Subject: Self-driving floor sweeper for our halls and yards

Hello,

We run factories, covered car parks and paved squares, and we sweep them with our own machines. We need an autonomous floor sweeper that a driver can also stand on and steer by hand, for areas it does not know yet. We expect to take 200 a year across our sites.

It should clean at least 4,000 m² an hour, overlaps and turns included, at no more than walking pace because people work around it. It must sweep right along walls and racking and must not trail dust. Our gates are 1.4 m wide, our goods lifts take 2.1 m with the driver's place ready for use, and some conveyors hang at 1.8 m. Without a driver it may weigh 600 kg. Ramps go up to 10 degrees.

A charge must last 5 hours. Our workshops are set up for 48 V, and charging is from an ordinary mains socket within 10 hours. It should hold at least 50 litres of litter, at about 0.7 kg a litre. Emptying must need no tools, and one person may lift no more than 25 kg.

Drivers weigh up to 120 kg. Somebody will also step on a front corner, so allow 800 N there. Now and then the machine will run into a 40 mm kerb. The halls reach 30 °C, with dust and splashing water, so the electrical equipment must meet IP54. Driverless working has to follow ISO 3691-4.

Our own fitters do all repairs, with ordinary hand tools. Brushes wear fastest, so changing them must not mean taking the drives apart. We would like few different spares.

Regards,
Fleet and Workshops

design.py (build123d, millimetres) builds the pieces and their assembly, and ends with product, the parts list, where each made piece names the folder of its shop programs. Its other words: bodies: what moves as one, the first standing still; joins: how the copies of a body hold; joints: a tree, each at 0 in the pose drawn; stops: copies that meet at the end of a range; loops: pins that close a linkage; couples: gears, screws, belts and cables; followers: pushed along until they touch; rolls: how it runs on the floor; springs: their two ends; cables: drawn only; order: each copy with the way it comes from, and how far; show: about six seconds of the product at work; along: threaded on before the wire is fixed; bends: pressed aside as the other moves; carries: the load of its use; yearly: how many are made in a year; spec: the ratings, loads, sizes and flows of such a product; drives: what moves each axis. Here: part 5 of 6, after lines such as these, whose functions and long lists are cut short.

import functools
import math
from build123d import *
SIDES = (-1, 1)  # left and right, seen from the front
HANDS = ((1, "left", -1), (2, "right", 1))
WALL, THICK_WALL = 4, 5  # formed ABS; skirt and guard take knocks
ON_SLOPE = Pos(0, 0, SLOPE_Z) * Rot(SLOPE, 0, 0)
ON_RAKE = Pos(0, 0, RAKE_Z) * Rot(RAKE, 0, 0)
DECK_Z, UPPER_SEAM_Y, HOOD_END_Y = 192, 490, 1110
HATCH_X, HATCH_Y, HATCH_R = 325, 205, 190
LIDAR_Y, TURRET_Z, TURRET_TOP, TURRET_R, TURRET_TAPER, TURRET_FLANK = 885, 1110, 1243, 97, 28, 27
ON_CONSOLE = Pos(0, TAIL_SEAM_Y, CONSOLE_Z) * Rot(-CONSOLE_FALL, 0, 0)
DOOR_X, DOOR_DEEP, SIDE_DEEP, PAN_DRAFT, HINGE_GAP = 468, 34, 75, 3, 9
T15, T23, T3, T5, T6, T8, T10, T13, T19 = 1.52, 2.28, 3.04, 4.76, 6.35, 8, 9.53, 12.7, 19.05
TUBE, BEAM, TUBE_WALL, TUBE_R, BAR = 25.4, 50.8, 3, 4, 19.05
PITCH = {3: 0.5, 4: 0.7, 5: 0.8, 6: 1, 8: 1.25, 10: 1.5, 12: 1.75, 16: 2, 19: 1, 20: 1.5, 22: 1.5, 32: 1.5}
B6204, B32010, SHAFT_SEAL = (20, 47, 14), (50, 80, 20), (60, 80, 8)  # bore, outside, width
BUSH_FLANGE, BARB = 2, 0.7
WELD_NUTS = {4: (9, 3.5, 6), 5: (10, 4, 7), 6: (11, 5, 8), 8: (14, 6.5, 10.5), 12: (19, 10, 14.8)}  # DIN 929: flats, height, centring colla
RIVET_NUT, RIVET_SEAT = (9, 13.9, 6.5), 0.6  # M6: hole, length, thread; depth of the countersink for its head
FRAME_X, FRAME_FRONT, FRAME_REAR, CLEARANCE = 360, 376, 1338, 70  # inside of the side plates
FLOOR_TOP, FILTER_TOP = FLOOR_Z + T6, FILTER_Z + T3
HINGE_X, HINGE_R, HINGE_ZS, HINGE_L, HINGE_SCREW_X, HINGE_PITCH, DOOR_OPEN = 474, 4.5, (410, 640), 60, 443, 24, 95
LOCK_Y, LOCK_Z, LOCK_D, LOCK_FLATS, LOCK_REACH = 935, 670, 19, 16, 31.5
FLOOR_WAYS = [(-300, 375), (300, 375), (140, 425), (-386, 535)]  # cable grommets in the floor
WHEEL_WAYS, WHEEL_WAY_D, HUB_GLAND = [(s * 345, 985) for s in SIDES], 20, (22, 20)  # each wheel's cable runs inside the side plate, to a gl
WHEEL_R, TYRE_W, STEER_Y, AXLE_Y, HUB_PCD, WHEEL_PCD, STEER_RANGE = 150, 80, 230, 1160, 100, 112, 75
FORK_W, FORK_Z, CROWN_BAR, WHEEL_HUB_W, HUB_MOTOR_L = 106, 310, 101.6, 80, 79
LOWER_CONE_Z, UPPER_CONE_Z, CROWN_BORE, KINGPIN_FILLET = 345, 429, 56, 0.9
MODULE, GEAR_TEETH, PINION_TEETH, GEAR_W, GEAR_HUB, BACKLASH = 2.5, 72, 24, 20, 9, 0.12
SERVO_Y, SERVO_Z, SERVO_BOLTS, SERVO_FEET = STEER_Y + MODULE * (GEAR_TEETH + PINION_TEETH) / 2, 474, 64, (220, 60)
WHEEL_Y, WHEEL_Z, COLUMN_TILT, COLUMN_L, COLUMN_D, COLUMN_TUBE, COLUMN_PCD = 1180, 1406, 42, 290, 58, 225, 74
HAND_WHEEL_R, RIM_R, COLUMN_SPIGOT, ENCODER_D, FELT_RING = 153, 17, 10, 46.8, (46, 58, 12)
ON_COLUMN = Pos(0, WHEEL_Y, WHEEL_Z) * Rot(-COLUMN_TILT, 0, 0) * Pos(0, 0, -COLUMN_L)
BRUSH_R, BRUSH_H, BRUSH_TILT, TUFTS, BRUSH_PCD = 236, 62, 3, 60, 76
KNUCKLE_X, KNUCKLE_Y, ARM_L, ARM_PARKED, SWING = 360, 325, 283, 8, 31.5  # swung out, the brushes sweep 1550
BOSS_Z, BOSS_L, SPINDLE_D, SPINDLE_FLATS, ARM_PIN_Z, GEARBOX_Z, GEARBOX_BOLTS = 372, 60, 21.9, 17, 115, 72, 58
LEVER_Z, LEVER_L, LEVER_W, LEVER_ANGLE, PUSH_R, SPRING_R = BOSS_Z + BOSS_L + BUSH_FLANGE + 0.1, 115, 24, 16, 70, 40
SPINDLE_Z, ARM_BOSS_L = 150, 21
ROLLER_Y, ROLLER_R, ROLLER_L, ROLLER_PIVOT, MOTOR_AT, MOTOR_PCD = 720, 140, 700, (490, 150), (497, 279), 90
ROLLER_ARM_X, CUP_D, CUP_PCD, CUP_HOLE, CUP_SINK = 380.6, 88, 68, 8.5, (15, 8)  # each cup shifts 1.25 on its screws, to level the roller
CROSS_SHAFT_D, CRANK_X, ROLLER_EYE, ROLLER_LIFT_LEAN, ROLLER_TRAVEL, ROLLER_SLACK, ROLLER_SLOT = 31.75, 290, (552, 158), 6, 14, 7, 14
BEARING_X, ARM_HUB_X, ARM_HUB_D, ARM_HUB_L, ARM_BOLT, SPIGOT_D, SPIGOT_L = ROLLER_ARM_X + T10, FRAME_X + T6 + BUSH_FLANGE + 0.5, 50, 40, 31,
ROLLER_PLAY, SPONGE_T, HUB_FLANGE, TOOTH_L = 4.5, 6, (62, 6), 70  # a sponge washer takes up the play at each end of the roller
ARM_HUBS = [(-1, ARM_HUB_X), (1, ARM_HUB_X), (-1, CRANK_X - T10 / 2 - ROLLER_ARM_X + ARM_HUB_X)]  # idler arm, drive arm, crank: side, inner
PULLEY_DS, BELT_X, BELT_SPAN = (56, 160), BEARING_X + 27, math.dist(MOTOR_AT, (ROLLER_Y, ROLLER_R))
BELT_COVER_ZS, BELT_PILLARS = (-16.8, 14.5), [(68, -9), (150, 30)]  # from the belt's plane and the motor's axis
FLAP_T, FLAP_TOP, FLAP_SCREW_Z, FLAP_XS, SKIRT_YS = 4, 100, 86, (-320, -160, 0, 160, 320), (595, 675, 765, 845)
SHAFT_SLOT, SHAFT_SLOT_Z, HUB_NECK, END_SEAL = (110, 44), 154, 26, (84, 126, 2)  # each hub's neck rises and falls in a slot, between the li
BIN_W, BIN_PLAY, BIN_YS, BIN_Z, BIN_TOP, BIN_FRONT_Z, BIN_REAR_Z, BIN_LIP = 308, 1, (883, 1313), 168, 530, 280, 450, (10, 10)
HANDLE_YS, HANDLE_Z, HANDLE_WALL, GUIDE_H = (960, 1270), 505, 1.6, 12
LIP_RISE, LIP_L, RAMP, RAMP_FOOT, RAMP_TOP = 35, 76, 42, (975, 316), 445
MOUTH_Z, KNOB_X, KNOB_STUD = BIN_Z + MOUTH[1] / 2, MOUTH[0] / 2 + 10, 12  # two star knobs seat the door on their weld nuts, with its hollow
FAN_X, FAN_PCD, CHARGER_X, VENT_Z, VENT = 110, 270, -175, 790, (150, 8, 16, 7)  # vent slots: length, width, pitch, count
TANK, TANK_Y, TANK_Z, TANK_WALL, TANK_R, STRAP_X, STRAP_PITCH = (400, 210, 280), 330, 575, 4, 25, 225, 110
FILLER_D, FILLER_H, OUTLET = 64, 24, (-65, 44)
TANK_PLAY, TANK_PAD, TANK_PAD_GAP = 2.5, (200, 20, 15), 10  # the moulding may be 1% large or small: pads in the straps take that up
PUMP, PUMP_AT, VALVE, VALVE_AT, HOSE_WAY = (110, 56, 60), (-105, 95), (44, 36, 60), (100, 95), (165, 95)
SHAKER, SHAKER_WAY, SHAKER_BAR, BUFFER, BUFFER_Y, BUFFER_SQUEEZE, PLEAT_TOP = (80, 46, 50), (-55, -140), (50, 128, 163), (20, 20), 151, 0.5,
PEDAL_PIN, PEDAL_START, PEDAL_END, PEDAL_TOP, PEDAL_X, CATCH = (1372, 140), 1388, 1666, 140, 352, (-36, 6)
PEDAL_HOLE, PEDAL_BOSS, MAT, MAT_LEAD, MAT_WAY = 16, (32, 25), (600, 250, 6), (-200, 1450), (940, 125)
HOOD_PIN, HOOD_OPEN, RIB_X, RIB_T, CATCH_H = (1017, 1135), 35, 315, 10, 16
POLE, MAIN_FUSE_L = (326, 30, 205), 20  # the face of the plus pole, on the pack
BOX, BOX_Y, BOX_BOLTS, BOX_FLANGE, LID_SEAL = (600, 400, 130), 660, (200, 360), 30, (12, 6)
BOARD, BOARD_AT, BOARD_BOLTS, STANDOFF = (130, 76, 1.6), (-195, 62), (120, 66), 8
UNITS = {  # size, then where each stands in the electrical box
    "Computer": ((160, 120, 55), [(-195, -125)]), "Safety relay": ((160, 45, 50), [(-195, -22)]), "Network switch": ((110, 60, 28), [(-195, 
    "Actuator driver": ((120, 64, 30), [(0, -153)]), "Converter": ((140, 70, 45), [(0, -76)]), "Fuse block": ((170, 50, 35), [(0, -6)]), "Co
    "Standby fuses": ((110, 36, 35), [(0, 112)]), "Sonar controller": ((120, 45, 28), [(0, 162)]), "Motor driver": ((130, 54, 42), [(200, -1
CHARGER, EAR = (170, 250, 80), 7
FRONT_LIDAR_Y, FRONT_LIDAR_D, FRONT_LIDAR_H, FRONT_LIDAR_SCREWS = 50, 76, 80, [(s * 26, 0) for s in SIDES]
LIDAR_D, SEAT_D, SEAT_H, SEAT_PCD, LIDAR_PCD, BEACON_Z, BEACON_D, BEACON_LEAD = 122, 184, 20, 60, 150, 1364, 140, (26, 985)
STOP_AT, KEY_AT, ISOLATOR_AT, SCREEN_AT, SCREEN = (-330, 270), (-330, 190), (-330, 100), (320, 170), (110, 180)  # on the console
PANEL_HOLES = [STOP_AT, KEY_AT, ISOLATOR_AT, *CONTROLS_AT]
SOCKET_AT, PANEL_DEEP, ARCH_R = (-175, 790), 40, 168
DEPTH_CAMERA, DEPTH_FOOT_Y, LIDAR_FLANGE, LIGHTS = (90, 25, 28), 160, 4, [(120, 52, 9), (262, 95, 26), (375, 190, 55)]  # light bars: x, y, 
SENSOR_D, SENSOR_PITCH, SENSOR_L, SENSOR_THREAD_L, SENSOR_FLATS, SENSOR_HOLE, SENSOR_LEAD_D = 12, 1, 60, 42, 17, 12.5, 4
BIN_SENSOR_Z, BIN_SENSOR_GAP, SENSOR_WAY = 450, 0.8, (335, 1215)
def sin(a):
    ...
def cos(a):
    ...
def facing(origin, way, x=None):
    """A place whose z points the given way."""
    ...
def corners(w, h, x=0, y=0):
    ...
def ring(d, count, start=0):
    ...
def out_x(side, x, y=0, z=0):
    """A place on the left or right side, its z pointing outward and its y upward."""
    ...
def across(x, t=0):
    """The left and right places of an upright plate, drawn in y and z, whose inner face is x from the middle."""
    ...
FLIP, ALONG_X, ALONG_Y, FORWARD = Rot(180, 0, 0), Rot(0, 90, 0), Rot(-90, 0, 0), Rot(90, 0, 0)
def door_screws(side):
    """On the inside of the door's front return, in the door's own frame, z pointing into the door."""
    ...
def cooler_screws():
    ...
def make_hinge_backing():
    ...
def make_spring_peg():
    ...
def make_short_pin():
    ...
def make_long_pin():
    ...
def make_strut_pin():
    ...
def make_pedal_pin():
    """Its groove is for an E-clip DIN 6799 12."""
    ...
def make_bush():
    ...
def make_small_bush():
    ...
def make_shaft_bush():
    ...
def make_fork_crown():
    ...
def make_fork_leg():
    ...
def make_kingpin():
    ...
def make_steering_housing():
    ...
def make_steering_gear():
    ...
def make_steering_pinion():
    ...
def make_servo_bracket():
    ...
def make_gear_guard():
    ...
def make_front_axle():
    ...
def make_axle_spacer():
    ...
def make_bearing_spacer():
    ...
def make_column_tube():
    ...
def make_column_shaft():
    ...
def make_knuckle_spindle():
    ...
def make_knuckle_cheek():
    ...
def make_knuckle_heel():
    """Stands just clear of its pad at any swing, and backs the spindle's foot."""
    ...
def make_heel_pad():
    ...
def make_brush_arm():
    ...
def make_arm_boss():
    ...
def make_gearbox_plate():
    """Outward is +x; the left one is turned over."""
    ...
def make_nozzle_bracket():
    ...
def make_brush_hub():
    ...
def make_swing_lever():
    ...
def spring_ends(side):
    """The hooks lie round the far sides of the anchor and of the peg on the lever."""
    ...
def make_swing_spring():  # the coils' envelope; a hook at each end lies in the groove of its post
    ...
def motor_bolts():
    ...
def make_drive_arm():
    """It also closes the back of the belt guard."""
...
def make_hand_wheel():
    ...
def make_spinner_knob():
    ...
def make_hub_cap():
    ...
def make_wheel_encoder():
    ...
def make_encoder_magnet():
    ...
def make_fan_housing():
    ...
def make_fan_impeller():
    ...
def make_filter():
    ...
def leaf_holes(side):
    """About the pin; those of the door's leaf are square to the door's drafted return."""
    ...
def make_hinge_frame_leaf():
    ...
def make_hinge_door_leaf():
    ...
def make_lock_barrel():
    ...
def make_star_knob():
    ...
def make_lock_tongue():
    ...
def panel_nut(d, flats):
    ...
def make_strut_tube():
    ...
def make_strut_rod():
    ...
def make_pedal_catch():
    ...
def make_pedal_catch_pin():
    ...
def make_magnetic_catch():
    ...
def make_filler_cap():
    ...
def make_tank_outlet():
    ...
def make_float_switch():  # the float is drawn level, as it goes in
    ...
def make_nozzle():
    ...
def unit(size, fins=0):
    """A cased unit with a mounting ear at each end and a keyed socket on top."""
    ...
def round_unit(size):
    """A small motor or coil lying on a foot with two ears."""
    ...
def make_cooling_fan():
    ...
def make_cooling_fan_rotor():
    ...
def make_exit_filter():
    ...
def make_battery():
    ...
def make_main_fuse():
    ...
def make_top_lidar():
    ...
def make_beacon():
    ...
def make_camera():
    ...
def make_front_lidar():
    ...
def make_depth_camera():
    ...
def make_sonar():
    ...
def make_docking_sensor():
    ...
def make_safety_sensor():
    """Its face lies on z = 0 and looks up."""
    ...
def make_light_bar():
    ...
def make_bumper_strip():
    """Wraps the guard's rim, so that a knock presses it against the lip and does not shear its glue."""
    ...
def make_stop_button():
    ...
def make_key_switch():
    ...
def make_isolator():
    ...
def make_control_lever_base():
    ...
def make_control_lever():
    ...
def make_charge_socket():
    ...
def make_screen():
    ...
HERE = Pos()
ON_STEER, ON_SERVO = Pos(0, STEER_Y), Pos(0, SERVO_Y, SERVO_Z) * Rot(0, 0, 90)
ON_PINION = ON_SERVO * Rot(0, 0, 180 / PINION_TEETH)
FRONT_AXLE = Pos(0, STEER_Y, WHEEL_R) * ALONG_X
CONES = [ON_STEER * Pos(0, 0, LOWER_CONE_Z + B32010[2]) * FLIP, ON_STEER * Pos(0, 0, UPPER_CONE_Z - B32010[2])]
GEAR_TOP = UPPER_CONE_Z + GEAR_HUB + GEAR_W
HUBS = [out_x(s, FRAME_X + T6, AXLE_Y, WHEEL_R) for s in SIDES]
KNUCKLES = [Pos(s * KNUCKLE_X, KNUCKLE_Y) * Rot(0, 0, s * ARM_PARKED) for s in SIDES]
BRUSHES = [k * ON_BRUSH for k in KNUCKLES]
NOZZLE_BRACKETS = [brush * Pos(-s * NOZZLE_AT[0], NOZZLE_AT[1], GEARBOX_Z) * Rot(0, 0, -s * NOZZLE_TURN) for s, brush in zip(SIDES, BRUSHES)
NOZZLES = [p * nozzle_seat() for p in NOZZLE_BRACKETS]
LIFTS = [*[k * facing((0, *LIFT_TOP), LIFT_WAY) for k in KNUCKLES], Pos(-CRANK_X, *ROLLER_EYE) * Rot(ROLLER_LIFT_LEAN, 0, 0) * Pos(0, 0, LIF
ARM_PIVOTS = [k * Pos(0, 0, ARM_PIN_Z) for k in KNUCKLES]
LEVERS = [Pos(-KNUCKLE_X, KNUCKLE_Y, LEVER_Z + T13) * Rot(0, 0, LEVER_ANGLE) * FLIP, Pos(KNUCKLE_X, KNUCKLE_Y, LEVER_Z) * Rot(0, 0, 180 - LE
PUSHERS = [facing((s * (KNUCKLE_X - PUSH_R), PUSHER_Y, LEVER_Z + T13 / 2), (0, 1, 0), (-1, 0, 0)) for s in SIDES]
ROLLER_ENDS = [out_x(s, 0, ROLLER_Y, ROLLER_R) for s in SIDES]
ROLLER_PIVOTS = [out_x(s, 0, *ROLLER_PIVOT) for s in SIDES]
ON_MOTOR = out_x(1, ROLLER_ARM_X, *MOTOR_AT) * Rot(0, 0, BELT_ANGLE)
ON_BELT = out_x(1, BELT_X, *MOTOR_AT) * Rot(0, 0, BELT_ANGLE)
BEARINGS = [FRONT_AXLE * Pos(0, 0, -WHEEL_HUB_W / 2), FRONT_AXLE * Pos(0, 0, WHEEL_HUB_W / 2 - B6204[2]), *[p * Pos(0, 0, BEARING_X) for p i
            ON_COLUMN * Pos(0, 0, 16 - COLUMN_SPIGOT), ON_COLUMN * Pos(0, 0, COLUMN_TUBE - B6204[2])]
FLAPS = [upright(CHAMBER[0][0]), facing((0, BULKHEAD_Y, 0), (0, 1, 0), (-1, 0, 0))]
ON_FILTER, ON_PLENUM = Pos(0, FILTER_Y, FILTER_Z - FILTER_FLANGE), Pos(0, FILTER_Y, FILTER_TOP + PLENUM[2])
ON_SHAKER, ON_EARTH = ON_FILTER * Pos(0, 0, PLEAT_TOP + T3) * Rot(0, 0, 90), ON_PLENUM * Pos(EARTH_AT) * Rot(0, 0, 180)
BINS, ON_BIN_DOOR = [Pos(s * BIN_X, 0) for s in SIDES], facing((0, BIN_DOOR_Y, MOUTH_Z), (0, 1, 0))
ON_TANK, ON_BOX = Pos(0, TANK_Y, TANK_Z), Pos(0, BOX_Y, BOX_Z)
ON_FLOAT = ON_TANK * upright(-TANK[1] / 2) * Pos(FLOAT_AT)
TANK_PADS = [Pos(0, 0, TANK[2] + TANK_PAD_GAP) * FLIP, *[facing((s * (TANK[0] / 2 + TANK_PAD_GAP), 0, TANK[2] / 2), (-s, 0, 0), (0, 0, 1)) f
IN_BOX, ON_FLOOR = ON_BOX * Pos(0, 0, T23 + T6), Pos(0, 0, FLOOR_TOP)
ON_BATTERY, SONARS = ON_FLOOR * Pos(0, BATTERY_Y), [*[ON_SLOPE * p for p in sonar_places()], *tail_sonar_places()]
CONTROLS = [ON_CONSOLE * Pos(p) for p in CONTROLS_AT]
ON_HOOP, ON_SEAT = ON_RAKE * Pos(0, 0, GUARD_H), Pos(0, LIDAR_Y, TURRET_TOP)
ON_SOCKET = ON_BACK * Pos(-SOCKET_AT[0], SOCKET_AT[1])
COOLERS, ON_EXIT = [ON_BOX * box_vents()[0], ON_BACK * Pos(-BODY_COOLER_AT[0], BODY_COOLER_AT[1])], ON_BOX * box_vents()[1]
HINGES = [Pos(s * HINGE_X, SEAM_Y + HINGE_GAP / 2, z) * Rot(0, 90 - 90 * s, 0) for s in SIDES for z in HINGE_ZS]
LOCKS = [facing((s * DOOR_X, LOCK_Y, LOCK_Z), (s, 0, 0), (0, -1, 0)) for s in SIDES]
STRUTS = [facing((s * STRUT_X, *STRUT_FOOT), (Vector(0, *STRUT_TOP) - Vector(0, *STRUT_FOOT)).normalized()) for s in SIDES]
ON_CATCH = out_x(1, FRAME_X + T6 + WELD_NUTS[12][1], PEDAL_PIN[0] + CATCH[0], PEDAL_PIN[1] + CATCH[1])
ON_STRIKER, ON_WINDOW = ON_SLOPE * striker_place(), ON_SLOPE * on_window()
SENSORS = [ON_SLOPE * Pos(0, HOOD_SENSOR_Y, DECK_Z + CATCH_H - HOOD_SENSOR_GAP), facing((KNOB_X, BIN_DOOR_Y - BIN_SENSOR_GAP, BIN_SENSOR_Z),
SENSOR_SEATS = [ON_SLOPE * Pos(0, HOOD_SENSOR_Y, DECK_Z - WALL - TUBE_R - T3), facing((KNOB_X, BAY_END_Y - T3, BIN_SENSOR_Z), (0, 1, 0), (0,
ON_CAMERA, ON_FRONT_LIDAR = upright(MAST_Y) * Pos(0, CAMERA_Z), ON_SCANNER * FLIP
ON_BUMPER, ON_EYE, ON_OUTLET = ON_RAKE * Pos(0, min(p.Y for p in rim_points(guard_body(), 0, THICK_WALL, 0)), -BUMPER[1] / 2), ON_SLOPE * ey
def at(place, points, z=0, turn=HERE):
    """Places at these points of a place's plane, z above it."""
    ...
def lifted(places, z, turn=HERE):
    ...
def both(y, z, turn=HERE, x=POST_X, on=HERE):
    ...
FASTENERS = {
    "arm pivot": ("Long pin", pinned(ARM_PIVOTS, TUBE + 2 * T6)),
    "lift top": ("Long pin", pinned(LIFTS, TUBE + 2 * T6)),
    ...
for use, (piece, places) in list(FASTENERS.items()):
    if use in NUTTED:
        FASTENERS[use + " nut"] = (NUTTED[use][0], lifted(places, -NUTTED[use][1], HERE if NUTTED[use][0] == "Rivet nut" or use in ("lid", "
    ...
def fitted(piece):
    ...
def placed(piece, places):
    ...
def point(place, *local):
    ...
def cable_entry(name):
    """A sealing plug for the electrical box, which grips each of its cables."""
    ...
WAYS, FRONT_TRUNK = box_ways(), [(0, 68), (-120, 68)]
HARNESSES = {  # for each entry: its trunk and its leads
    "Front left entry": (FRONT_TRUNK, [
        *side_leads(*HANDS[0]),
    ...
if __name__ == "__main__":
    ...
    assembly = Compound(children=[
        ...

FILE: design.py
        *placed(make_bush(), [*lifted(KNUCKLES, BOSS_Z - BUSH_FLANGE), *lifted(KNUCKLES, BOSS_Z + BOSS_L + BUSH_FLANGE, FLIP)]),  # Bush
        *placed(make_shaft_bush(), lifted(ROLLER_PIVOTS, FRAME_X + T6 + BUSH_FLANGE, FLIP)),  # Shaft bush
        ON_STEER * Pos(0, 0, FORK_Z) * make_fork_crown(),  # Fork crown-1
        *placed(make_fork_leg(), [p * Pos(STEER_Y, WHEEL_R) for p in across(FORK_W / 2, T10)]),  # Fork leg
        ON_STEER * Pos(0, 0, FORK_Z) * make_kingpin(),  # Kingpin-1
        ON_STEER * Pos(0, 0, LOWER_CONE_Z - 10) * make_steering_housing(),  # Steering housing-1
        *placed(make_taper_outer_ring(), CONES),  # Taper cup
        *placed(make_taper_inner_ring(), CONES),  # Taper cone
        *placed(make_shaft_seal(), [ON_STEER * Pos(0, 0, LOWER_CONE_Z - 9), ON_STEER * Pos(0, 0, UPPER_CONE_Z + SHAFT_SEAL[2]) * FLIP]),  # Shaft seal
        ON_STEER * Pos(8.5, 0, UPPER_CONE_Z + 3) * key(8, 7, 20),  # Gear key-1
        ON_STEER * Pos(0, 0, UPPER_CONE_Z) * make_steering_gear(),  # Steering gear-1
        ON_STEER * Pos(0, 0, GEAR_TOP) * washer(21, 37, 3),  # Kingpin washer-1
        *placed(nut(20), [ON_STEER * Pos(0, 0, GEAR_TOP + z) for z in (3, 13)]),  # Kingpin nut
        make_gear_guard(),  # Gear guard-1
        Pos(0, SERVO_Y, FLOOR_TOP) * make_servo_bracket(),  # Servo bracket-1
        ON_SERVO * make_steering_servo(),  # Steering servo-1
        ON_PINION * make_steering_servo_shaft(),  # Steering servo shaft-1
        ON_PINION * Pos(0, 0, GEAR_TOP - GEAR_W - SERVO_Z) * make_steering_pinion(),  # Steering pinion-1
        FRONT_AXLE * make_front_wheel(),  # Front wheel-1
        FRONT_AXLE * Pos(0, 0, -FORK_W / 2 - T10 - 8) * make_front_axle(),  # Front axle-1
        *placed(make_axle_spacer(), [FRONT_AXLE * Pos(0, 0, z) for z in (-FORK_W / 2, WHEEL_HUB_W / 2)]),  # Axle spacer
        FRONT_AXLE * Pos(0, 0, B6204[2] - WHEEL_HUB_W / 2) * make_bearing_spacer(),  # Bearing spacer-1
        FRONT_AXLE * Pos(0, 0, FORK_W / 2 + T10) * washer(17, 30, 3),  # Axle washer-1
        FRONT_AXLE * Pos(0, 0, FORK_W / 2 + T10 + 3) * nut(16),  # Axle nut-1
        *placed(make_bearing_inner_ring(), BEARINGS),  # Inner ring
        *placed(make_bearing_outer_ring(), BEARINGS),  # Outer ring
        *placed(make_hub_motor_stator(), HUBS),  # Hub motor stator
        *placed(make_hub_motor_rotor(), HUBS),  # Hub motor rotor
        *placed(make_rear_wheel(), HUBS),  # Rear wheel
        ON_COLUMN * Pos(0, 0, -COLUMN_SPIGOT) * make_column_tube(),  # Column tube-1
        ON_COLUMN * Pos(0, 0, 11 - COLUMN_SPIGOT) * make_column_shaft(),  # Column shaft-1
        *placed(make_circlip_ring(), [BEARINGS[4] * Pos(0, 0, -CIRCLIP_T), BEARINGS[5] * Pos(0, 0, B6204[2])]),  # Circlip
        ON_COLUMN * Pos(0, 0, 8 - COLUMN_SPIGOT) * make_encoder_magnet(),  # Encoder magnet-1
        ON_COLUMN * Pos(0, 0, -COLUMN_SPIGOT) * make_wheel_encoder(),  # Wheel encoder-1
        ON_COLUMN * out_x(1, ENCODER_D / 2 + 5, 0, -COLUMN_SPIGOT / 2) * set_screw(4, 5),  # Set screw-1
        ON_COLUMN * Pos(5, 0, COLUMN_TUBE + 14) * key(5, 5, 20),  # Wheel key-1
        ON_COLUMN * Pos(0, 0, COLUMN_TUBE) * washer(*FELT_RING),  # Felt ring-1
        ON_COLUMN * Pos(0, 0, COLUMN_L) * make_hand_wheel(),  # Hand wheel-1
        ON_COLUMN * Pos(0, 0, COLUMN_TUBE + 40) * washer(13, 24, 2.5),  # Wheel washer-1
        ON_COLUMN * Pos(0, 0, COLUMN_TUBE + 42.5) * nut(12),  # Wheel nut-1
        ON_COLUMN * Pos(0, 0, COLUMN_L + 1) * make_hub_cap(),  # Hub cap-1
        ON_COLUMN * Pos(0, -HAND_WHEEL_R, COLUMN_L + RIM_R + 3) * make_spinner_knob(),  # Spinner knob-1
        *placed(make_knuckle_spindle(), lifted(KNUCKLES, SPINDLE_Z)),  # Knuckle spindle
        *placed(make_knuckle_cheek(), [k * p for k in KNUCKLES for p in across(TUBE / 2, T6)]),  # Knuckle cheek
        *placed(make_knuckle_heel(), lifted(KNUCKLES, SPINDLE_Z)),  # Knuckle heel
        *placed(make_heel_pad(), across(FRAME_X - T6, T6)),  # Heel pad
        *placed(make_swing_lever(), LEVERS),  # Swing lever
        *placed(make_spring_peg(), both(KNUCKLE_Y + SPRING_R * sin(LEVER_ANGLE), LEVER_Z + T13, x=KNUCKLE_X - SPRING_R * cos(LEVER_ANGLE))),  # Spring peg
        *placed(make_swing_spring(), [facing(a, (b - a).normalized()) for a, b in map(spring_ends, SIDES)]),  # Swing spring
        *placed(make_swing_actuator(), PUSHERS),  # Swing actuator
        *placed(make_swing_actuator_rod(), PUSHERS),  # Swing actuator rod
        *placed(make_brush_arm(), [k * Plane.YZ.offset(-T10 / 2).location for k in KNUCKLES]),  # Brush arm
        *placed(make_arm_boss(), [p * ALONG_X * Pos(0, 0, -ARM_BOSS_L / 2) for p in ARM_PIVOTS]),  # Arm boss
        *placed(make_small_bush(), [p * out_x(s, ARM_BOSS_L / 2 + BUSH_FLANGE) * FLIP for p in ARM_PIVOTS for s in SIDES]),  # Small bush
        *placed(make_gearbox_plate(), [BRUSHES[0] * Pos(0, 0, GEARBOX_Z) * Rot(0, 180, 0), BRUSHES[1] * Pos(0, 0, GEARBOX_Z - T5)]),  # Gearbox plate
        *placed(make_nozzle_bracket(), NOZZLE_BRACKETS),  # Nozzle bracket
        BRUSHES[0] * Pos(0, 0, GEARBOX_Z) * brush_gearmotor(-1),  # Left brush gearmotor-1
        BRUSHES[1] * Pos(0, 0, GEARBOX_Z) * brush_gearmotor(1),  # Right brush gearmotor-1
        *placed(make_brush_gearmotor_shaft(), lifted(BRUSHES, GEARBOX_Z)),  # Brush gearmotor shaft
        *placed(make_brush_hub(), lifted(BRUSHES, BRUSH_H - 30)),  # Brush hub
        *placed(make_side_brush(), BRUSHES),  # Side brush
        *placed(make_lift_actuator(), LIFTS),  # Lift actuator
        *placed(make_lift_actuator_rod(), LIFTS),  # Lift actuator rod
        ROLLER_PIVOTS[1] * Pos(0, 0, -ARM_HUB_X - ARM_HUB_L) * make_cross_shaft(),  # Cross shaft-1
        *placed(make_arm_hub(), [out_x(s, x, *ROLLER_PIVOT) for s, x in ARM_HUBS]),  # Arm hub
        across(CRANK_X - T10 / 2, T10)[0] * make_lift_crank(),  # Lift crank-1
        across(ROLLER_ARM_X, T10)[0] * make_idler_arm(),  # Idler arm-1
        across(ROLLER_ARM_X, T10)[1] * make_drive_arm(),  # Drive arm-1
        *placed(make_bearing_cup(), [ROLLER_ENDS[0] * Pos(0, 0, BEARING_X) * Rot(0, 0, 180), ROLLER_ENDS[1] * Pos(0, 0, BEARING_X)]),  # Bearing cup
        ROLLER_ENDS[0] * Pos(0, 0, ROLLER_L / 2 - SPIGOT_L) * make_idler_hub(),  # Idler hub-1
        ROLLER_ENDS[1] * Pos(0, 0, ROLLER_L / 2 - SPIGOT_L) * make_drive_hub(),  # Drive hub-1
        *placed(washer(5, 8, TOOTH_L), [p * Pos(-TOOTH_L / 2, 0, (ROLLER_L - SPIGOT_L) / 2) * ALONG_X for p in ROLLER_ENDS]),  # Tooth pin
        *placed(washer(SPIGOT_D, HUB_FLANGE[0], SPONGE_T), lifted(ROLLER_ENDS, ROLLER_L / 2 + ROLLER_PLAY - SPONGE_T)),  # Sponge washer
        ROLLER_ENDS[1] * make_roller_brush(),  # Roller brush-1
        ROLLER_ENDS[1] * Pos(6.5, 0, BEARING_X + 17) * key(6, 6, 16),  # Pulley key-1

        ROLLER_ENDS[1] * Pos(0, 0, BELT_X) * make_roller_pulley(),  # Roller pulley-1
        ON_MOTOR * make_roller_motor(),  # Roller motor-1
        ON_MOTOR * make_roller_motor_rotor(),  # Roller motor rotor-1
        ON_BELT * make_motor_pulley(),  # Motor pulley-1
        ON_BELT * make_belt(),  # Belt-1
        ON_BELT * make_belt_guard(),  # Belt guard-1
        *placed(make_belt_guard_pillar(), at(ON_BELT, BELT_PILLARS, BEARING_X - BELT_X)),  # Belt guard pillar
        FLAPS[0] * make_front_flap(),  # Front flap-1
        FLAPS[1] * make_rear_flap(),  # Rear flap-1
        *placed(make_cross_clamp(), lifted(FLAPS, FLAP_T)),  # Cross clamp
        *placed(make_roller_cover(), across(FRAME_X + T6, T15)),  # Roller cover
        *placed(make_end_seal(), [p * Pos(ROLLER_Y, 0) for p in across(FRAME_X + T6 + T15, END_SEAL[2])]),  # End seal
        *placed(make_side_flap(), across(FRAME_X + T6 + T15, FLAP_T)),  # Side flap
        *placed(make_side_clamp(), across(FRAME_X + T6 + T15 + FLAP_T, T3)),  # Side clamp
        *placed(make_bin_body(), BINS),  # Bin body
        *placed(make_bin_side(), [b * p for b in BINS for p in across(BIN_W / 2 - T15, T15)]),  # Bin side
        *placed(make_bin_ramp(), [b * Pos(0, *RAMP_FOOT) * Rot(RAMP, 0, 0) for b in BINS]),  # Bin ramp
        *placed(make_bin_handle(), [b * Pos(T15 - BIN_W / 2, y, HANDLE_Z) * ALONG_X for b in BINS for y in HANDLE_YS]),  # Bin handle
        ON_BIN_DOOR * make_bin_door(),  # Bin door-1
        ON_BIN_DOOR * FLIP * make_bin_seal(),  # Bin seal-1
        *placed(make_star_knob(), fitted("Star knob")),  # Star knob
        *placed(make_lock_barrel(), LOCKS),  # Lock barrel
        *placed(panel_nut(LOCK_D, 22), lifted(LOCKS, -WALL)),  # Lock nut
        *placed(make_lock_tongue(), LOCKS),  # Lock tongue
        ON_FILTER * make_filter(),  # Filter-1
        ON_SHAKER * Pos(0, 0, -T3) * make_shaker_bar(),  # Shaker bar-1
        *placed(make_rubber_buffer(), at(ON_PLENUM, [(0, s * BUFFER_Y) for s in SIDES], -T23, FLIP)),  # Rubber buffer
        ON_SHAKER * round_unit(SHAKER),  # Shaker-1
        ON_PLENUM * FLIP * make_filter_cover(),  # Filter cover-1
        ON_PLENUM * Pos(FAN_X, 0) * make_fan_housing(),  # Fan housing-1
        ON_PLENUM * Pos(FAN_X, 0) * make_fan_impeller(),  # Fan impeller-1
        ON_PLENUM * Pos(CHARGER_X, 0) * unit(CHARGER, 13),  # Charger-1
        ON_EARTH * make_earth_stud(),  # Earth stud-1
        ON_EARTH * Pos(0, 0, 0.8) * make_ring_terminal_terminal(),  # Earth terminal-1
        ON_EARTH * Pos(0, 0, 0.8) * make_ring_terminal_sleeve(),  # Earth terminal sleeve-1
        ON_TANK * Pos(0, 0, -T3) * make_tank_shelf(),  # Tank shelf-1
        ON_TANK * make_water_tank(),  # Water tank-1
        *placed(make_tank_strap(), at(ON_TANK, [(0, s * STRAP_PITCH / 2) for s in SIDES])),  # Tank strap
        *placed(pad(TANK_PAD), [ON_TANK * Pos(0, s * STRAP_PITCH / 2) * p for s in SIDES for p in TANK_PADS]),  # Tank pad
        ON_TANK * Pos(0, 0, TANK[2] + FILLER_H) * make_filler_cap(),  # Filler cap-1
        ON_OUTLET * make_tank_outlet(),  # Tank outlet-1
        ON_FLOAT * make_float_switch(),  # Float switch-1
        ON_FLOOR * Pos(PUMP_AT) * round_unit(PUMP),  # Pump-1
        ON_FLOOR * Pos(VALVE_AT) * round_unit(VALVE),  # Water valve-1
        *placed(make_nozzle(), NOZZLES),  # Nozzle
        make_pedal_tread(),  # Pedal tread-1
        Pos(0, (PEDAL_START + PEDAL_END) / 2, PEDAL_TOP) * pad(MAT, 10),  # Presence mat-1
        *placed(make_pedal_cheek(), [p * Pos(PEDAL_PIN) for p in across(PEDAL_X, T6)]),  # Pedal cheek
        ON_CATCH * make_pedal_catch(),  # Pedal catch-1
        ON_CATCH * Pos(0, 0, -WELD_NUTS[12][1]) * weld_nut(12),  # Weld nut M12-1
        ON_CATCH * make_pedal_catch_pin(),  # Pedal catch pin-1
        *placed(make_hood_rib(), across(RIB_X, RIB_T)),  # Hood rib
        ON_SLOPE * make_hood_striker(),  # Hood striker-1
        ON_SLOPE * Pos(0, HATCH_Y - 12, DECK_Z) * make_magnetic_catch(),  # Magnetic catch-1
        *placed(make_strut_tube(), STRUTS),  # Gas strut tube
        *placed(make_strut_rod(), STRUTS),  # Gas strut rod
        *placed(make_hinge_frame_leaf(), HINGES),  # Hinge frame leaf
        *placed(make_hinge_door_leaf(), HINGES),  # Hinge door leaf
        *placed(make_hinge_backing(), [out_x(s, DOOR_X) * p * Pos(HINGE_PITCH / 2, 0) for s in SIDES for p in door_screws(s)[::2]]),  # Hinge backing
        ON_SLOPE * make_slot_roof(),  # Slot roof-1
        ON_FRONT_LIDAR * make_front_lidar(),  # Front lidar-1
        *placed(make_light_bar(), [ON_SLOPE * p for p in light_places()]),  # Light bar
        ON_SLOPE * make_depth_camera_bracket(),  # Depth camera bracket-1
        ON_WINDOW * make_depth_camera(),  # Depth camera-1
        *placed(make_sonar(), SONARS),  # Ultrasonic transducer
        ON_EYE * make_docking_sensor(),  # Docking sensor-1
        *placed(make_safety_sensor(), SENSORS),  # Safety sensor
        *placed(panel_nut(SENSOR_D, SENSOR_FLATS), [*SENSOR_SEATS, *lifted(SENSOR_SEATS, T3, FLIP)]),  # Sensor nut
        ON_RAKE * make_bumper_strip(),  # Bumper strip-1
        ON_CAMERA * make_camera(),  # Camera-1
        ON_SEAT * make_lidar_seat(),  # Lidar seat-1
        ON_SEAT * Pos(0, 0, SEAT_H) * make_top_lidar(),  # Top lidar-1
        ON_SEAT * Pos(0, 0, SEAT_H + LIDAR_FLANGE) * make_beacon_bracket(),  # Beacon bracket-1
        Pos(0, LIDAR_Y, BEACON_Z) * make_beacon(),  # Beacon-1
        ON_BATTERY * make_battery(),  # Battery-1
        ON_BATTERY * Pos(POLE) * ALONG_X * make_main_fuse(),  # Main fuse-1
        ON_BOX * make_electrical_box(),  # Electrical box-1
        IN_BOX * Pos(0, 0, -T6) * make_mounting_plate(),  # Mounting plate-1
        ON_BOX * Pos(0, 0, BOX[2] + WELD_NUTS[5][1]) * make_box_lid(),  # Box lid-1
        ON_BOX * Pos(0, 0, BOX[2] + WELD_NUTS[5][1] - LID_SEAL[1]) * make_lid_seal(),  # Lid seal-1
        *placed(make_cooling_fan(), COOLERS),  # Cooling fan
        *placed(make_cooling_fan_rotor(), COOLERS),  # Cooling fan rotor
        ON_EXIT * make_exit_filter(),  # Exit filter-1
        ON_BOX * WAYS[0] * cable_entry("Front left entry"),  # Front left entry-1
        ON_BOX * WAYS[1] * cable_entry("Front right entry"),  # Front right entry-1
        ON_BOX * WAYS[2] * cable_entry("Rear left entry"),  # Rear left entry-1
        ON_BOX * WAYS[3] * cable_entry("Rear middle entry"),  # Rear middle entry-1
        ON_BOX * WAYS[4] * cable_entry("Rear right entry"),  # Rear right entry-1
        ON_BOX * WAYS[5] * cable_entry("Left entry"),  # Left entry-1
        ON_BOX * WAYS[6] * cable_entry("Right entry"),  # Right entry-1
        *placed(grommet(26, 21, T6), [*at(ON_FLOOR, [*FLOOR_WAYS, HOSE_WAY]), out_x(-1, FRAME_X + T6, *MAT_WAY)]),  # Floor grommet
        ON_PLENUM * Pos(SHAKER_WAY) * grommet(26, 6, T23),  # Shaker grommet-1
        *placed(grommet(WHEEL_WAY_D, 12, T3), at(HERE, WHEEL_WAYS, FILTER_TOP)),  # Deck grommet
        *placed(grommet(WHEEL_WAY_D, 12, T23), at(HERE, WHEEL_WAYS, BIN_Z)),  # Bay grommet
        Pos(*SENSOR_WAY, FILTER_TOP) * grommet(WHEEL_WAY_D, SENSOR_LEAD_D, T3),  # Sensor grommet-1
        ON_SEAT * Pos(0, 0, -WALL - T5) * FLIP * cable_bush(30, 24, T5),  # Mast grommet-1
        *placed(unit(UNITS["Computer"][0], 11), at(IN_BOX, UNITS["Computer"][1])),  # Computer
        *placed(unit(UNITS["Safety relay"][0]), at(IN_BOX, UNITS["Safety relay"][1])),  # Safety relay
        *placed(unit(UNITS["Network switch"][0]), at(IN_BOX, UNITS["Network switch"][1])),  # Network switch
        *placed(unit(UNITS["Actuator driver"][0]), at(IN_BOX, UNITS["Actuator driver"][1])),  # Actuator driver
        *placed(unit(UNITS["Converter"][0], 9), at(IN_BOX, UNITS["Converter"][1])),  # Converter
        *placed(unit(UNITS["Fuse block"][0]), at(IN_BOX, UNITS["Fuse block"][1])),  # Fuse block
        *placed(unit(UNITS["Contactor"][0]), at(IN_BOX, UNITS["Contactor"][1])),  # Contactor
        *placed(unit(UNITS["Standby fuses"][0]), at(IN_BOX, UNITS["Standby fuses"][1])),  # Standby fuses
        *placed(unit(UNITS["Sonar controller"][0]), at(IN_BOX, UNITS["Sonar controller"][1])),  # Sonar controller
        *placed(unit(UNITS["Motor driver"][0], 7), at(IN_BOX, UNITS["Motor driver"][1])),  # Motor driver
        *placed(make_standoff(), at(IN_BOX, corners(*BOARD_BOLTS, *BOARD_AT))),  # Standoff
        IN_BOX * Pos(*BOARD_AT, STANDOFF) * make_output_board(),  # Output board-1
        ON_CONSOLE * Pos(STOP_AT) * make_stop_button(),  # Stop button-1
        ON_CONSOLE * Pos(KEY_AT) * make_key_switch(),  # Key switch-1
        ON_CONSOLE * Pos(ISOLATOR_AT) * make_isolator(),  # Isolator-1
        ON_CONSOLE * Pos(SCREEN_AT) * make_screen(),  # Screen-1
        *placed(make_control_lever_base(), CONTROLS),  # Control lever base
        *placed(make_control_lever(), CONTROLS),  # Control lever
        *placed(panel_nut(22, 27), at(ON_CONSOLE, PANEL_HOLES, -WALL)),  # Panel nut
        ON_SOCKET * make_charge_socket(),  # Charge socket-1
        ON_SOCKET * Pos(0, 0, -WALL) * panel_nut(32, 38),  # Socket nut-1
        *placed(make_long_pin(), fitted("Long pin")),  # Long pin
        *placed(make_short_pin(), fitted("Short pin")),  # Short pin
        *placed(make_strut_pin(), fitted("Strut pin")),  # Strut pin
        *placed(make_pedal_pin(), fitted("Pedal pin")),  # Pedal pin
        *placed(clip(12, 23, 1.3, 10.4), fitted("Pedal clip")),  # Pedal clip
        *placed(clip(8, 16, 1, 6.5), fitted("Clip")),  # Clip
        *placed(washer(6.6, 26, 3), fitted("End washer")),  # End washer
        *placed(washer(6.4, 18, 1.6), fitted("Large washer")),  # Large washer
        *placed(washer(6.4, 12, 1.6), fitted("Washer M6")),  # Washer M6
        *placed(washer(8.4, 16, 1.6), fitted("Washer M8")),  # Washer M8
        *placed(nut(5), fitted("Nut M5")),  # Nut M5
        *placed(nut(6), fitted("Nut M6")),  # Nut M6
        *placed(nut(8), fitted("Nut M8")),  # Nut M8
        *placed(weld_nut(4), fitted("Weld nut M4")),  # Weld nut M4
        *placed(weld_nut(5), fitted("Weld nut M5")),  # Weld nut M5
        *placed(weld_nut(6), fitted("Weld nut M6")),  # Weld nut M6
        *placed(weld_nut(8), fitted("Weld nut M8")),  # Weld nut M8
        *placed(make_rivet_nut(), fitted("Rivet nut")),  # Rivet nut
        *placed(make_shoulder_screw(), fitted("Shoulder screw")),  # Shoulder screw
        *placed(make_thumb_screw(), fitted("Thumb screw")),  # Thumb screw
        *placed(screw("button", 6, 16), fitted("Locking screw")),  # Locking screw
        *placed(screw("hex", 8, 20), fitted("Bolt M8x20")),  # Bolt M8x20
        *placed(screw("hex", 8, 25), fitted("Bolt M8x25")),  # Bolt M8x25
        *placed(screw("hex", 10, 20), fitted("Bolt M10x20")),  # Bolt M10x20
        *placed(screw("cap", 3, 6), fitted("Cap screw M3x6")),  # Cap screw M3x6
        *placed(screw("cap", 4, 6), fitted("Cap screw M4x6")),  # Cap screw M4x6
        *placed(screw("cap", 4, 8), fitted("Cap screw M4x8")),  # Cap screw M4x8
        *placed(screw("cap", 5, 16), fitted("Cap screw M5x16")),  # Cap screw M5x16
        *placed(screw("cap", 6, 12), fitted("Cap screw M6x12")),  # Cap screw M6x12
        *placed(screw("cap", 6, 20), fitted("Cap screw M6x20")),  # Cap screw M6x20
        *placed(screw("cap", 8, 20), fitted("Cap screw M8x20")),  # Cap screw M8x20
        *placed(screw("cap", 8, 30), fitted("Cap screw M8x30")),  # Cap screw M8x30
        *placed(screw("button", 4, 10), fitted("Button screw M4x10")),  # Button screw M4x10
        *placed(screw("button", 5, 8), fitted("Button screw M5x8")),  # Button screw M5x8
        *placed(screw("button", 5, 12), fitted("Button screw M5x12")),  # Button screw M5x12
        *placed(screw("button", 6, 8), fitted("Button screw M6x8")),  # Button screw M6x8
        *placed(screw("button", 6, 10), fitted("Button screw M6x10")),  # Button screw M6x10
        *placed(screw("button", 6, 16), fitted("Button screw M6x16")),  # Button screw M6x16
        *placed(screw("button", 6, 20), fitted("Button screw M6x20")),  # Button screw M6x20
        *placed(screw("button", 6, 25), fitted("Button screw M6x25")),  # Button screw M6x25
    ])


# ---------------------------------------------------------------- Product
def n(piece, *numbers):
    return [f"{piece}-{k}" for k in numbers or (1,)]


def every(piece, count):
    return n(piece, *range(1, count + 1))


def each(k, *pieces):
    return [f"{piece}-{k}" for piece in pieces]


def fixing(use, part=1, of=1):
    """The names of the fasteners of one use, or of one of its equal parts."""
    piece, places = FASTENERS[use]
    first = 1 + sum(len(FASTENERS[other][1]) for other in list(FASTENERS)[:list(FASTENERS).index(use)] if FASTENERS[other][0] == piece)
    count = len(places) // of
    return n(piece, *range(first + (part - 1) * count, first + part * count))


def kept(use, part=1, of=1):
    """A pin with its clip, or an end washer with its screw."""
    return fixing(use, part, of) + fixing(use + (" screw" if use.endswith(" end") else " clip"), part, of)


def made(material, finish, *pieces):
    return {piece: {"folder": piece.lower().replace(" ", "_"), "material": material, "finish": finish} for piece in pieces}


def bought(name, material, finish, grams, *threads):
    return {"bought": name, "material": material, "finish": finish, "grams": grams, **({"threads": [t for group in threads for t in group]} if threads else {})}


def tapped(d, points, start, end, male=False, pitch=None):
    return [{"male": male, "d": d, "pitch": pitch or PITCH[d], "from": [*p, start], "to": [*p, end]} for p in points]


MIDDLE, UP, DOWN, FRONT, BACK, X = [(0, 0)], [0, 0, 1], [0, 0, -1], [0, -1, 0], [0, 1, 0], [1, 0, 0]
STANDARDS = {"Cap": "ISO4762", "Button": "ISO7380", "Bolt": "ISO4017", "Nut": "ISO7040", "Washer": "ISO7089"}
HUB_MOTOR = "geared brushless hub motor 48 V 600 W, 30:1, 80 N m, 64 rpm, with encoder and spring brake 350 N m"
SERVO = "worm gear servo motor 48 V 200 W, 30:1, 25 N m, 50 rpm, with absolute encoder"
GEARMOTOR = "sealed brushless worm gear motor 48 V 90 W, 30:1, 6 N m, 100 rpm, left- or right-handed"
ROLLER_MOTOR = "brushless motor 48 V 800 W, 1500 rpm, 5 N m"
LIFT = "electric linear actuator 24 V, 750 N, 15 mm/s, stroke 50, with long clevis, end switches and position sensor"
PUSHER = "electric linear actuator 24 V, 750 N, 15 mm/s, stroke 50, foot mounted, with position sensor"
FAN = "centrifugal fan on a brushless motor 48 V 300 W, 3000 rpm, with CAN driver"
COOLING_FAN = "filter fan 92 x 92, 24 V 3 W, IP54, 87 m3/h free and 43 through its mats"
BALL = "sealed ball bearing 6204-2RS, 20 x 47 x 14"
TAPER = "taper roller bearing 32010 X, 50 x 80 x 20"
STRUT = "gas spring with eyes 6/15, stroke 130, 450 long, 45 N"
HINGE = "stop hinge 60 mm, 95 degrees, tapped M4"
TERMINAL = "crimp ring terminal M5, blue, 1.5-2.5 mm2"
PLUNGER = "index plunger M12, pin 6"
LOCK = "quarter-turn cam lock 19, cam 45"
CONTROL = "spring-centred control lever 22 mm, IP67, two Hall channels and a neutral contact"
LEAF_THREADS = [{"male": False, "d": 4, "pitch": PITCH[4], "from": point(p, 0, 0, 3.8), "to": point(p, 0, 0, 7.9)} for s in SIDES for p in leaf_holes(s)]

PIECES = {
    **made("ABS", "white paint", "Lower front shell", "Upper front shell", "Rear shell", "Left side shell", "Right side shell", "Left door", "Right door"),
    **made("ABS", "black paint", "Hood", "Turret", "Column cowl"),
    **made("ABS", "#34363a plastic", "Brush guard"),
    **made("ABS", "black plastic", "Hood rib", "Belt guard", "Gear guard"),
    **made("HDPE", "#e4e8e6 plastic", "Water tank"),
    **made("rubber EPDM", "black rubber", "Band", "Column seal", "End seal", "Front flap", "Rear flap", "Side flap"),
    **made("foam", "black foam", "Lid seal"),
    **made("mild steel S235", "dark grey paint", "Side plate", "Floor plate", "Bulkhead", "Chamber wall", "Filter deck", "Bay floor", "Bay frame", "Cross beam", "Long beam", "Steering beam",
           "Front post", "Middle post", "Rear post", "Top rail", "Slot rail", "Waist rail", "Box rail", "Box bearer", "Console rail", "Cross rail", "Console post", "Turret plate", "Mast",
           "Hinge post", "Door keeper", "Hoop", "Hoop shelf", "Outrigger", "Hoop stay", "Hood lug", "Lift lug", "Shell pillar", "Tank pillar", "Cowl pillar", "Knuckle boss", "Spring anchor",
           "Lever stop", "Gear guard pillar", "Bin guide", "Throat lip", "Corner stay", "Pedal cheek", "Filter cover", "Deck bow", "Sensor lug", "Battery stop", "Pedal boss"),
    **made("structural steel S355", "dark grey paint", "Beacon bracket", "Short guard bracket", "Long guard bracket", "Pedal tread"),
    **made("mild steel S235", "zinc steel", "Heel pad", "Nozzle bracket", "Fork leg", "Servo bracket", "Knuckle cheek", "Knuckle heel", "Lift crank", "Spring peg", "Arm boss", "Gearbox plate", "Arm hub",
           "Idler arm", "Drive arm", "Belt guard pillar", "Roller cover", "Cross clamp", "Side clamp", "Shaker bar", "Hinge backing",
           "Tank shelf", "Tank strap", "Hood striker", "Depth camera bracket", "Electrical box", "Box lid", "Axle spacer", "Bearing spacer"),
    **made("mild steel S235", "white paint", "Slot roof"),
    **made("structural steel S355", "zinc steel", "Fork crown", "Kingpin", "Knuckle spindle", "Swing lever", "Brush arm"),
    **made("steel C45", "zinc steel", "Front axle", "Column shaft", "Cross shaft", "Idler hub", "Drive hub", "Long pin", "Short pin", "Strut pin", "Steering housing"),
    **made("alloy steel 42CrMo4", "zinc steel", "Pedal pin"),
    **made("steel C45", "blackened steel", "Steering gear", "Steering pinion"),
    **made("stainless steel 304", "stainless steel", "Swing spring"),
    **made("aluminium 5052-H32", "aluminium", "Bin body", "Bin side", "Bin ramp"),
    **made("aluminium 5052-H32", "dark grey paint", "Bin door"),
    **made("aluminium 6061-T6", "aluminium", "Brush hub", "Bearing cup", "Mounting plate", "Bin handle"),
    **made("aluminium 6061-T6", "black paint", "Column tube", "Lidar seat"),
    **made("phosphor bronze", "bronze", "Bush", "Small bush"),
    **made("acetal (POM)", "black plastic", "Shaft bush"),
    **made("FR4", "green plastic", "Output board"),
    # Screws without a lock nut go in with medium threadlocker; those that pass through or into plastics take a cyanoacrylate grade, never an anaerobic one
    **{piece: {"bought": f"{STANDARDS[piece.split()[0]]} {piece.split()[-1]}", "finish": "stainless steel"} for piece, _ in FASTENERS.values() if piece.split()[0] in STANDARDS},
    **{f"Weld nut M{d}": bought(f"hexagon weld nut DIN 929 M{d}", "steel", "steel", round(0.0047 * flats ** 2 * high, 1), tapped(d, MIDDLE, -0.6, high)) for d, (flats, high, _) in WELD_NUTS.items()},
    "Rivet nut": bought("blind rivet nut M6, reduced head, sheet 0.5-3, steel", "zinc steel", "zinc steel", 3.4, tapped(6, MIDDLE, RIVET_NUT[2] - RIVET_NUT[1], -RIVET_NUT[1])),
    "Shoulder screw": bought("shoulder screw 8 x 50, M6, ISO 7379, 12.9", "alloy steel 12.9", "blackened steel", 27, tapped(6, MIDDLE, 0, -11, True)),
    "Thumb screw": bought("knurled thumb screw DIN 653 M5 x 12 with a locking patch", "stainless steel", "stainless steel", 12, tapped(5, MIDDLE, 0, -12, True)),
    "Rubber buffer": bought("rubber buffer 20 x 20, 55 Shore A, a steel insert M6 in each end", "rubber NBR", "black rubber", 14, tapped(6, MIDDLE, 0, 7), tapped(6, MIDDLE, BUFFER[1], BUFFER[1] - 7)),
    "Locking screw": bought("button screw ISO 7380 M6 x 16 with threadlocker patch DIN 267-27", "stainless steel", "stainless steel", 4.3, tapped(6, MIDDLE, 0, -16, True)),
    "Earth stud": bought("weld stud M5 x 10, ISO 13918 PT, steel 4.8, copper plated", "steel", "copper", 1.5, tapped(5, MIDDLE, 0.8, 10, True)),
    "Earth terminal": bought(TERMINAL, "copper, tinned", "tin", 0.76), "Earth terminal sleeve": bought(TERMINAL, "pvc", "blue plastic", 0.09),
    "Felt ring": bought("felt ring 46 x 58 x 12", "felt", "dark grey felt", 4),
    "Door pad": bought("self-adhesive sponge rubber pad 20 x 30 x 35", "foam EPDM", "black foam", 3),
    "Tank pad": bought("self-adhesive sponge rubber strip 20 x 15, 200 long", "foam EPDM", "black foam", 9),
    "Hood seal": bought("self-adhesive hollow sponge rubber profile 11 x 4, 0.03 N a mm at 25%, off the roll", "foam EPDM", "#a4a6a4 rubber", 9),
    "Sponge washer": bought("self-adhesive sponge rubber washer 50 x 62 x 6", "foam EPDM", "black foam", 1),
    "Clip": {"bought": "DIN6799 8"}, "Pedal clip": {"bought": "DIN6799 12"}, "Set screw": {"bought": "ISO4026 M4x5"},
    "Encoder magnet": bought("diametrically magnetised disc magnet 10 x 3, N42", "NdFeB, nickel plated", "nickel", 1.8),
    "Inner ring": bought(BALL, "bearing steel 100Cr6", "ground steel", 32), "Outer ring": bought(BALL, "bearing steel 100Cr6", "ground steel", 74),
    "Kingpin washer": {"bought": "ISO7089 M20"}, "Kingpin nut": {"bought": "ISO4035 M20x1.5"}, "Axle washer": {"bought": "ISO7089 M16"}, "Axle nut": {"bought": "ISO7040 M16"},
    "Wheel washer": {"bought": "ISO7089 M12"}, "Wheel nut": {"bought": "ISO7040 M12"},
    "Large washer": bought("large washer ISO 7093 6.4 x 18 x 1.6", "stainless steel", "stainless steel", 2.8),
    "End washer": bought("shaft end washer 6.6 x 26 x 3", "steel", "zinc steel", 12),
    "Circlip": bought("shaft circlip DIN 471 20 x 1.2, groove 19 x 1.3", "spring steel", "blackened spring steel", 1.308),
    "Gear key": bought("parallel key DIN 6885 A 8 x 7 x 20", "steel C45", "steel", 8),
    "Pulley key": bought("parallel key DIN 6885 A 6 x 6 x 16", "steel C45", "steel", 4),
    "Wheel key": bought("parallel key DIN 6885 A 5 x 5 x 20", "steel C45", "steel", 4),
    "Tooth pin": bought("spring pin ISO 8752 8 x 70", "spring steel", "blackened steel", 17),
    "Standoff": bought("hexagon standoff M3 x 8, male and female", "brass", "brass", 1.5, tapped(3, MIDDLE, 0, -5, True), tapped(3, MIDDLE, STANDOFF, STANDOFF - 6)),
    "Taper cup": bought(TAPER, "bearing steel 100Cr6", "ground steel", 120), "Taper cone": bought(TAPER, "bearing steel 100Cr6", "ground steel", 260),
    "Shaft seal": bought("rotary shaft seal 60 x 80 x 8, type A, nbr", "rubber NBR", "black rubber", 22),
    **{entry: bought("split cable entry for a 50 hole, IP65, with strain relief, inserts " + ", ".join(str(d) for d, *_ in leads), "rubber EPDM", "black rubber", 20) for entry, (_, leads) in HARNESSES.items()},
    "Floor grommet": bought("rubber grommet for a 26 hole, panel 6", "rubber EPDM", "black rubber", 3),
    "Shaker grommet": bought("rubber sealing grommet for a 26 hole, cable 6", "rubber EPDM", "black rubber", 4),
    **{name: bought(f"rubber sealing grommet for a 20 hole, cable 12, panel {t}", "rubber EPDM", "black rubber", 2) for name, t in (("Deck grommet", 3), ("Bay grommet", 2))},
    "Sensor grommet": bought("rubber sealing grommet for a 20 hole, cable 4, panel 3", "rubber EPDM", "black rubber", 3),
    "Mast grommet": bought("rubber cable bush for a 30 hole", "rubber EPDM", "black rubber", 3),
    "Front wheel": bought("solid rubber wheel 300 x 80 on a steel rim, seats for 6204, 350 kg", "rubber on steel", "black rubber", 7500),
    "Rear wheel": bought("solid rubber wheel 300 x 80 on a steel rim, 5 holes on 112, 350 kg", "rubber on steel", "black rubber", 7000),
    "Hub motor stator": bought(HUB_MOTOR, "steel", "zinc steel", 8500, tapped(10, ring(HUB_PCD, 4, 45), 0, 15)),
    "Hub motor rotor": bought(HUB_MOTOR, "steel", "aluminium", 6500, tapped(10, ring(WHEEL_PCD, 5), HUB_MOTOR_L, HUB_MOTOR_L - 18)),
    "Steering servo": bought(SERVO, "aluminium and steel", "black paint", 3400, tapped(6, corners(SERVO_BOLTS, SERVO_BOLTS), 0, 14)),
    "Steering servo shaft": bought(SERVO, "steel", "steel", 900, tapped(6, MIDDLE, GEAR_TOP - GEAR_W + 0.5 - SERVO_Z, GEAR_TOP - GEAR_W + 18.5 - SERVO_Z)),
    **{f"{hand.title()} brush gearmotor": bought(GEARMOTOR, "aluminium and steel", "black paint", 2200, tapped(6, corners(GEARBOX_BOLTS, GEARBOX_BOLTS), 0, 14)) for _, hand, _ in HANDS},
    "Brush gearmotor shaft": bought(GEARMOTOR, "steel", "steel", 500, tapped(6, MIDDLE, BRUSH_H - 29.5 - GEARBOX_Z, BRUSH_H - 11.5 - GEARBOX_Z)),
    "Roller motor": bought(ROLLER_MOTOR, "aluminium and steel", "black paint", 5500, tapped(8, motor_bolts(), 0, -18)),
    "Roller motor rotor": bought(ROLLER_MOTOR, "steel", "steel", 2600, tapped(6, MIDDLE, BELT_X - ROLLER_ARM_X + 7.5, BELT_X - ROLLER_ARM_X - 10.5)),
    "Motor pulley": bought("V-belt pulley SPZ 56, bore 19 with keyway", "cast iron", "blackened steel", 260),
    "Roller pulley": bought("V-belt pulley SPZ 160, bore 20 with keyway", "cast iron", "blackened steel", 2000),
    "Belt": bought("cogged V-belt XPZ 875", "rubber CR", "black rubber", 60),
    "Lift actuator": bought(LIFT, "aluminium", "aluminium", 650), "Lift actuator rod": bought(LIFT, "stainless steel", "chrome", 220),
    "Swing actuator": bought(PUSHER, "aluminium", "aluminium", 750), "Swing actuator rod": bought(PUSHER, "stainless steel", "chrome", 220),
    "Side brush": bought("side brush 470, polypropylene bristles in a block, 3 holes on 76", "PP", "#d9ae12 plastic", 1500),
    "Roller brush": bought("roller brush 280 x 700, nylon bristles on a core with drive slots", "PA6", "black plastic", 5500),
    "Hand wheel": bought("steering wheel 340, polyurethane on steel, bore 16 with keyway", "polyurethane on steel", "black plastic", 1400, tapped(8, [(0, -HAND_WHEEL_R)], RIM_R + 3, RIM_R - 15)),
    "Spinner knob": bought("steering wheel spinner knob with M8 stud", "PA6 on steel", "black plastic", 110, tapped(8, MIDDLE, 0, -14, True)),
    "Hub cap": bought("steering wheel centre cap 40", "PP", "black plastic", 6),
    "Wheel encoder": bought("magnetic angle sensor 24 V, CAN", "aluminium", "black plastic", 80),
    "Fan housing": bought(FAN, "aluminium", "aluminium", 3200), "Fan impeller": bought(FAN, "aluminium", "aluminium", 1100),
    "Cooling fan": bought(COOLING_FAN, "PBT-GF30 with brass inserts", "black plastic", 95, tapped(4, cooler_screws(), 0, 9)), "Cooling fan rotor": bought(COOLING_FAN, "PBT-GF30", "black plastic", 34),
    "Exit filter": bought("exit filter 92 x 92, IP54", "PBT-GF30 with brass inserts", "black plastic", 45, tapped(4, cooler_screws(), 0, 9)),
    "Filter": bought("pleated polyester panel filter 560 x 330 x 90, 4 m2, with gasket", "polyester in a steel frame", "#d8d2c0 plastic", 3800),
    "Shaker": bought("enclosed vibration motor 24 V 30 W", "aluminium and steel", "blue paint", 700),
    "Pump": bought("diaphragm water pump 24 V 25 W, 2 l/min, with bypass at 4 bar and push-in ports", "PP and steel", "black plastic", 600),
    "Water valve": bought("solenoid water valve 24 V 5 W, two push-in outlets", "brass", "brass", 220),
    "Nozzle": bought("flat-fan mist nozzle 0.3, 95 degrees, 0.08 l/min at 4 bar, M6 with barbed hose tail", "brass", "brass", 16, tapped(6, MIDDLE, 0, 8, True)),
    "Filler cap": bought("vented filler plug 45", "rubber EPDM", "black rubber", 26),
    "Tank outlet": bought("push-in tank outlet with strainer and hose tail 8", "rubber EPDM on PP", "black rubber", 5),
    "Float switch": bought("side-mounted float switch 24 V in a push-in rubber sleeve 20", "rubber EPDM on PP", "black rubber", 20),
    "Gas strut tube": bought(STRUT, "steel", "black paint", 90), "Gas strut rod": bought(STRUT, "steel", "chrome", 47),
    "Hinge frame leaf": bought(HINGE, "steel", "black paint", 110, LEAF_THREADS[:2]), "Hinge door leaf": bought(HINGE, "steel", "black paint", 90, LEAF_THREADS[2:]),
    "Lock barrel": bought(LOCK, "zinc", "black paint", 35, tapped(19, MIDDLE, 0, 0.2 - LOCK_REACH, True)), "Lock tongue": bought(LOCK, "steel", "chrome", 45),
    "Star knob": bought("star knob 40 with long hub, stud M8 x 12 with a locking patch", "PA6-GF30 on steel", "black plastic", 35, tapped(8, MIDDLE, 0, -KNOB_STUD, True)),

    "Lock nut": bought("thin nut M19 x 1", "steel", "zinc steel", 4, tapped(19, MIDDLE, 0, -4)),
    "Panel nut": bought("thin nut M22 x 1.5", "PA6", "grey plastic", 2, tapped(22, MIDDLE, 0, -4)), "Socket nut": bought("thin nut M32 x 1.5", "PA6", "grey plastic", 3, tapped(32, MIDDLE, 0, -4)),
    "Pedal catch": bought(PLUNGER, "steel", "zinc steel", 35, tapped(12, MIDDLE, 0, -T6, True)), "Pedal catch pin": bought(PLUNGER, "steel", "black plastic", 15),
    "Bin seal": bought("self-adhesive hollow sponge rubber D-profile 12 x 9, 0.04 N a mm at 28%, off the roll", "foam EPDM", "black foam", 50),
    "Magnetic catch": bought("push-to-open magnetic catch 80 N", "ferrite in ABS", "black plastic", 30),
    "Battery": bought("lithium iron phosphate battery 48 V 240 Ah with BMS protection and thermistors", "steel case", "blue paint", 105000,
                      [{"male": False, "d": 8, "pitch": PITCH[8], "from": list(POLE), "to": point(Pos(POLE), -14, 0, 0)}]),
    "Charger": bought("on-board battery charger 48 V 30 A, mains input, earthed case, IP65, with an interlock contact", "aluminium", "black paint", 4500),
    "Computer": bought("fanless navigation computer 24 V 40 W with inertial unit, CAN and wireless", "aluminium", "dark grey paint", 1400),
    "Safety relay": bought("configurable safety relay 24 V, ten two-channel inputs, six safe outputs with off-delay, contacts 10 A, CAN", "PA6 V0", "yellow plastic", 380),
    "Sonar controller": bought("ultrasonic controller 24 V, eight channels with burst drivers and echo amplifiers, CAN", "aluminium", "black paint", 180),
    "Network switch": bought("Ethernet hub, 5 ports, 24 V", "steel", "blue paint", 250),
    "Actuator driver": bought("five-channel H-bridge driver 24 V 5 A, CAN", "aluminium", "aluminium", 260),
    "Converter": bought("isolated DC-DC converter 48 V to 24 V, 480 W, with seven fused outputs", "aluminium", "aluminium", 700),
    "Fuse block": bought("fuse block with negative bar, 10 ways, 58 V 150 A", "PBT-GF30 V0", "black plastic", 300),
    "Contactor": bought("main contactor 48 V 150 A with precharge and mirror contact, coil 24 V", "PBT-GF30 V0", "black plastic", 450),
    "Main fuse": bought("battery terminal fuse 125 A 58 V in its covered holder, M8", "PBT-GF30 V0 on copper", "red plastic", 60, tapped(8, MIDDLE, 0, -12, True)),
    "Standby fuses": bought("fuse block with negative bar, 2 ways, 58 V, fuses 15 A and 40 A", "PBT-GF30 V0", "black plastic", 150),
    "Motor driver": bought("brushless servo driver 48 V 20 A, 40 A peak, CAN, with two-channel safe torque off, safely limited speed and a separately fed brake output", "aluminium", "aluminium", 420),
    "Top lidar": bought("3D lidar, 16 lines over 30 degrees, 24 V 10 W, Ethernet", "aluminium", "#6f7896 paint", 1100),
    "Front lidar": bought("safety laser scanner IEC 61496 type 3, 24 V 6 W, 190 degrees, protective field 2 m, two safety outputs, Ethernet", "PC and aluminium", "black plastic", 550,
                          tapped(4, FRONT_LIDAR_SCREWS, 0, 9)),
    "Depth camera": bought("stereo depth camera, USB 5 V", "aluminium", "black plastic", 80, tapped(4, [(s * 22.5, 0) for s in SIDES], -WALL - DEPTH_CAMERA[2], 9 - WALL - DEPTH_CAMERA[2])),
    "Camera": bought("recording camera 24 V 3 W, Ethernet, IP67", "aluminium", "#77747c paint", 190),
    # Of these two only the sleeve is soft: 1.5 thick, squeezed by 13%
    "Ultrasonic transducer": bought("sealed ultrasonic transducer 40 kHz, push-in sleeve 20", "silicone rubber on ABS", "white plastic", 10),
    "Docking sensor": bought("infrared docking sensor 24 V, push-in sleeve 20", "silicone rubber on PC", "black rubber", 25),
    "Safety sensor": bought("inductive safety sensor M12 x 1, flush, 4 mm, PL d, 24 V, two safety outputs, IP67", "brass, nickel plated", "nickel", 28,
                            tapped(SENSOR_D, MIDDLE, 0, -SENSOR_THREAD_L, True, SENSOR_PITCH)),
    "Sensor nut": bought("thin nut M12 x 1", "brass, nickel plated", "nickel", 4.6, tapped(SENSOR_D, MIDDLE, 0, -4, pitch=SENSOR_PITCH)),
    "Bumper strip": bought("self-adhesive pressure-sensitive edge, wrap-over profile 11 x 10, two channels", "rubber EPDM", "black rubber", 140),
    "Beacon": bought("amber LED beacon 24 V 5 W", "PC", "#ffa030 plastic", 210, tapped(4, [(0, s * 28) for s in SIDES], 0, 10)),
    "Light bar": bought("self-adhesive blue LED light bar 24 V 1.5 W", "PC", "#1838ff plastic", 12),
    "Stop button": bought("emergency stop button 22 mm, 2 NC", "PA6 V0", "red plastic", 60, tapped(22, MIDDLE, 0, -PANEL_DEEP, True)),
    "Key switch": bought("key switch 22 mm, off, automatic and manual", "zinc", "chrome", 70, tapped(22, MIDDLE, 0, -PANEL_DEEP, True)),
    "Control lever base": bought(CONTROL, "PA6 V0", "black plastic", 35, tapped(22, MIDDLE, 0, -PANEL_DEEP, True)), "Control lever": bought(CONTROL, "PA6 on steel", "black plastic", 20),
    "Presence mat": bought("two-channel safety mat 600 x 250 x 6, ribbed, IP67, self-adhesive", "rubber NBR", "black rubber", 1100),
    "Isolator": bought("battery isolator switch 48 V 150 A", "PBT-GF30 V0", "red plastic", 160, tapped(22, MIDDLE, 0, -PANEL_DEEP, True)),
    "Screen": bought("touch screen 7 inch 24 V 6 W, IP65, with clamp clips", "PC", "black plastic", 520),
    "Charge socket": bought("mains charging inlet with fuse 10 A, earth pin and cap", "PA6 V0", "black plastic", 70, tapped(32, MIDDLE, 0, -PANEL_DEEP, True))}
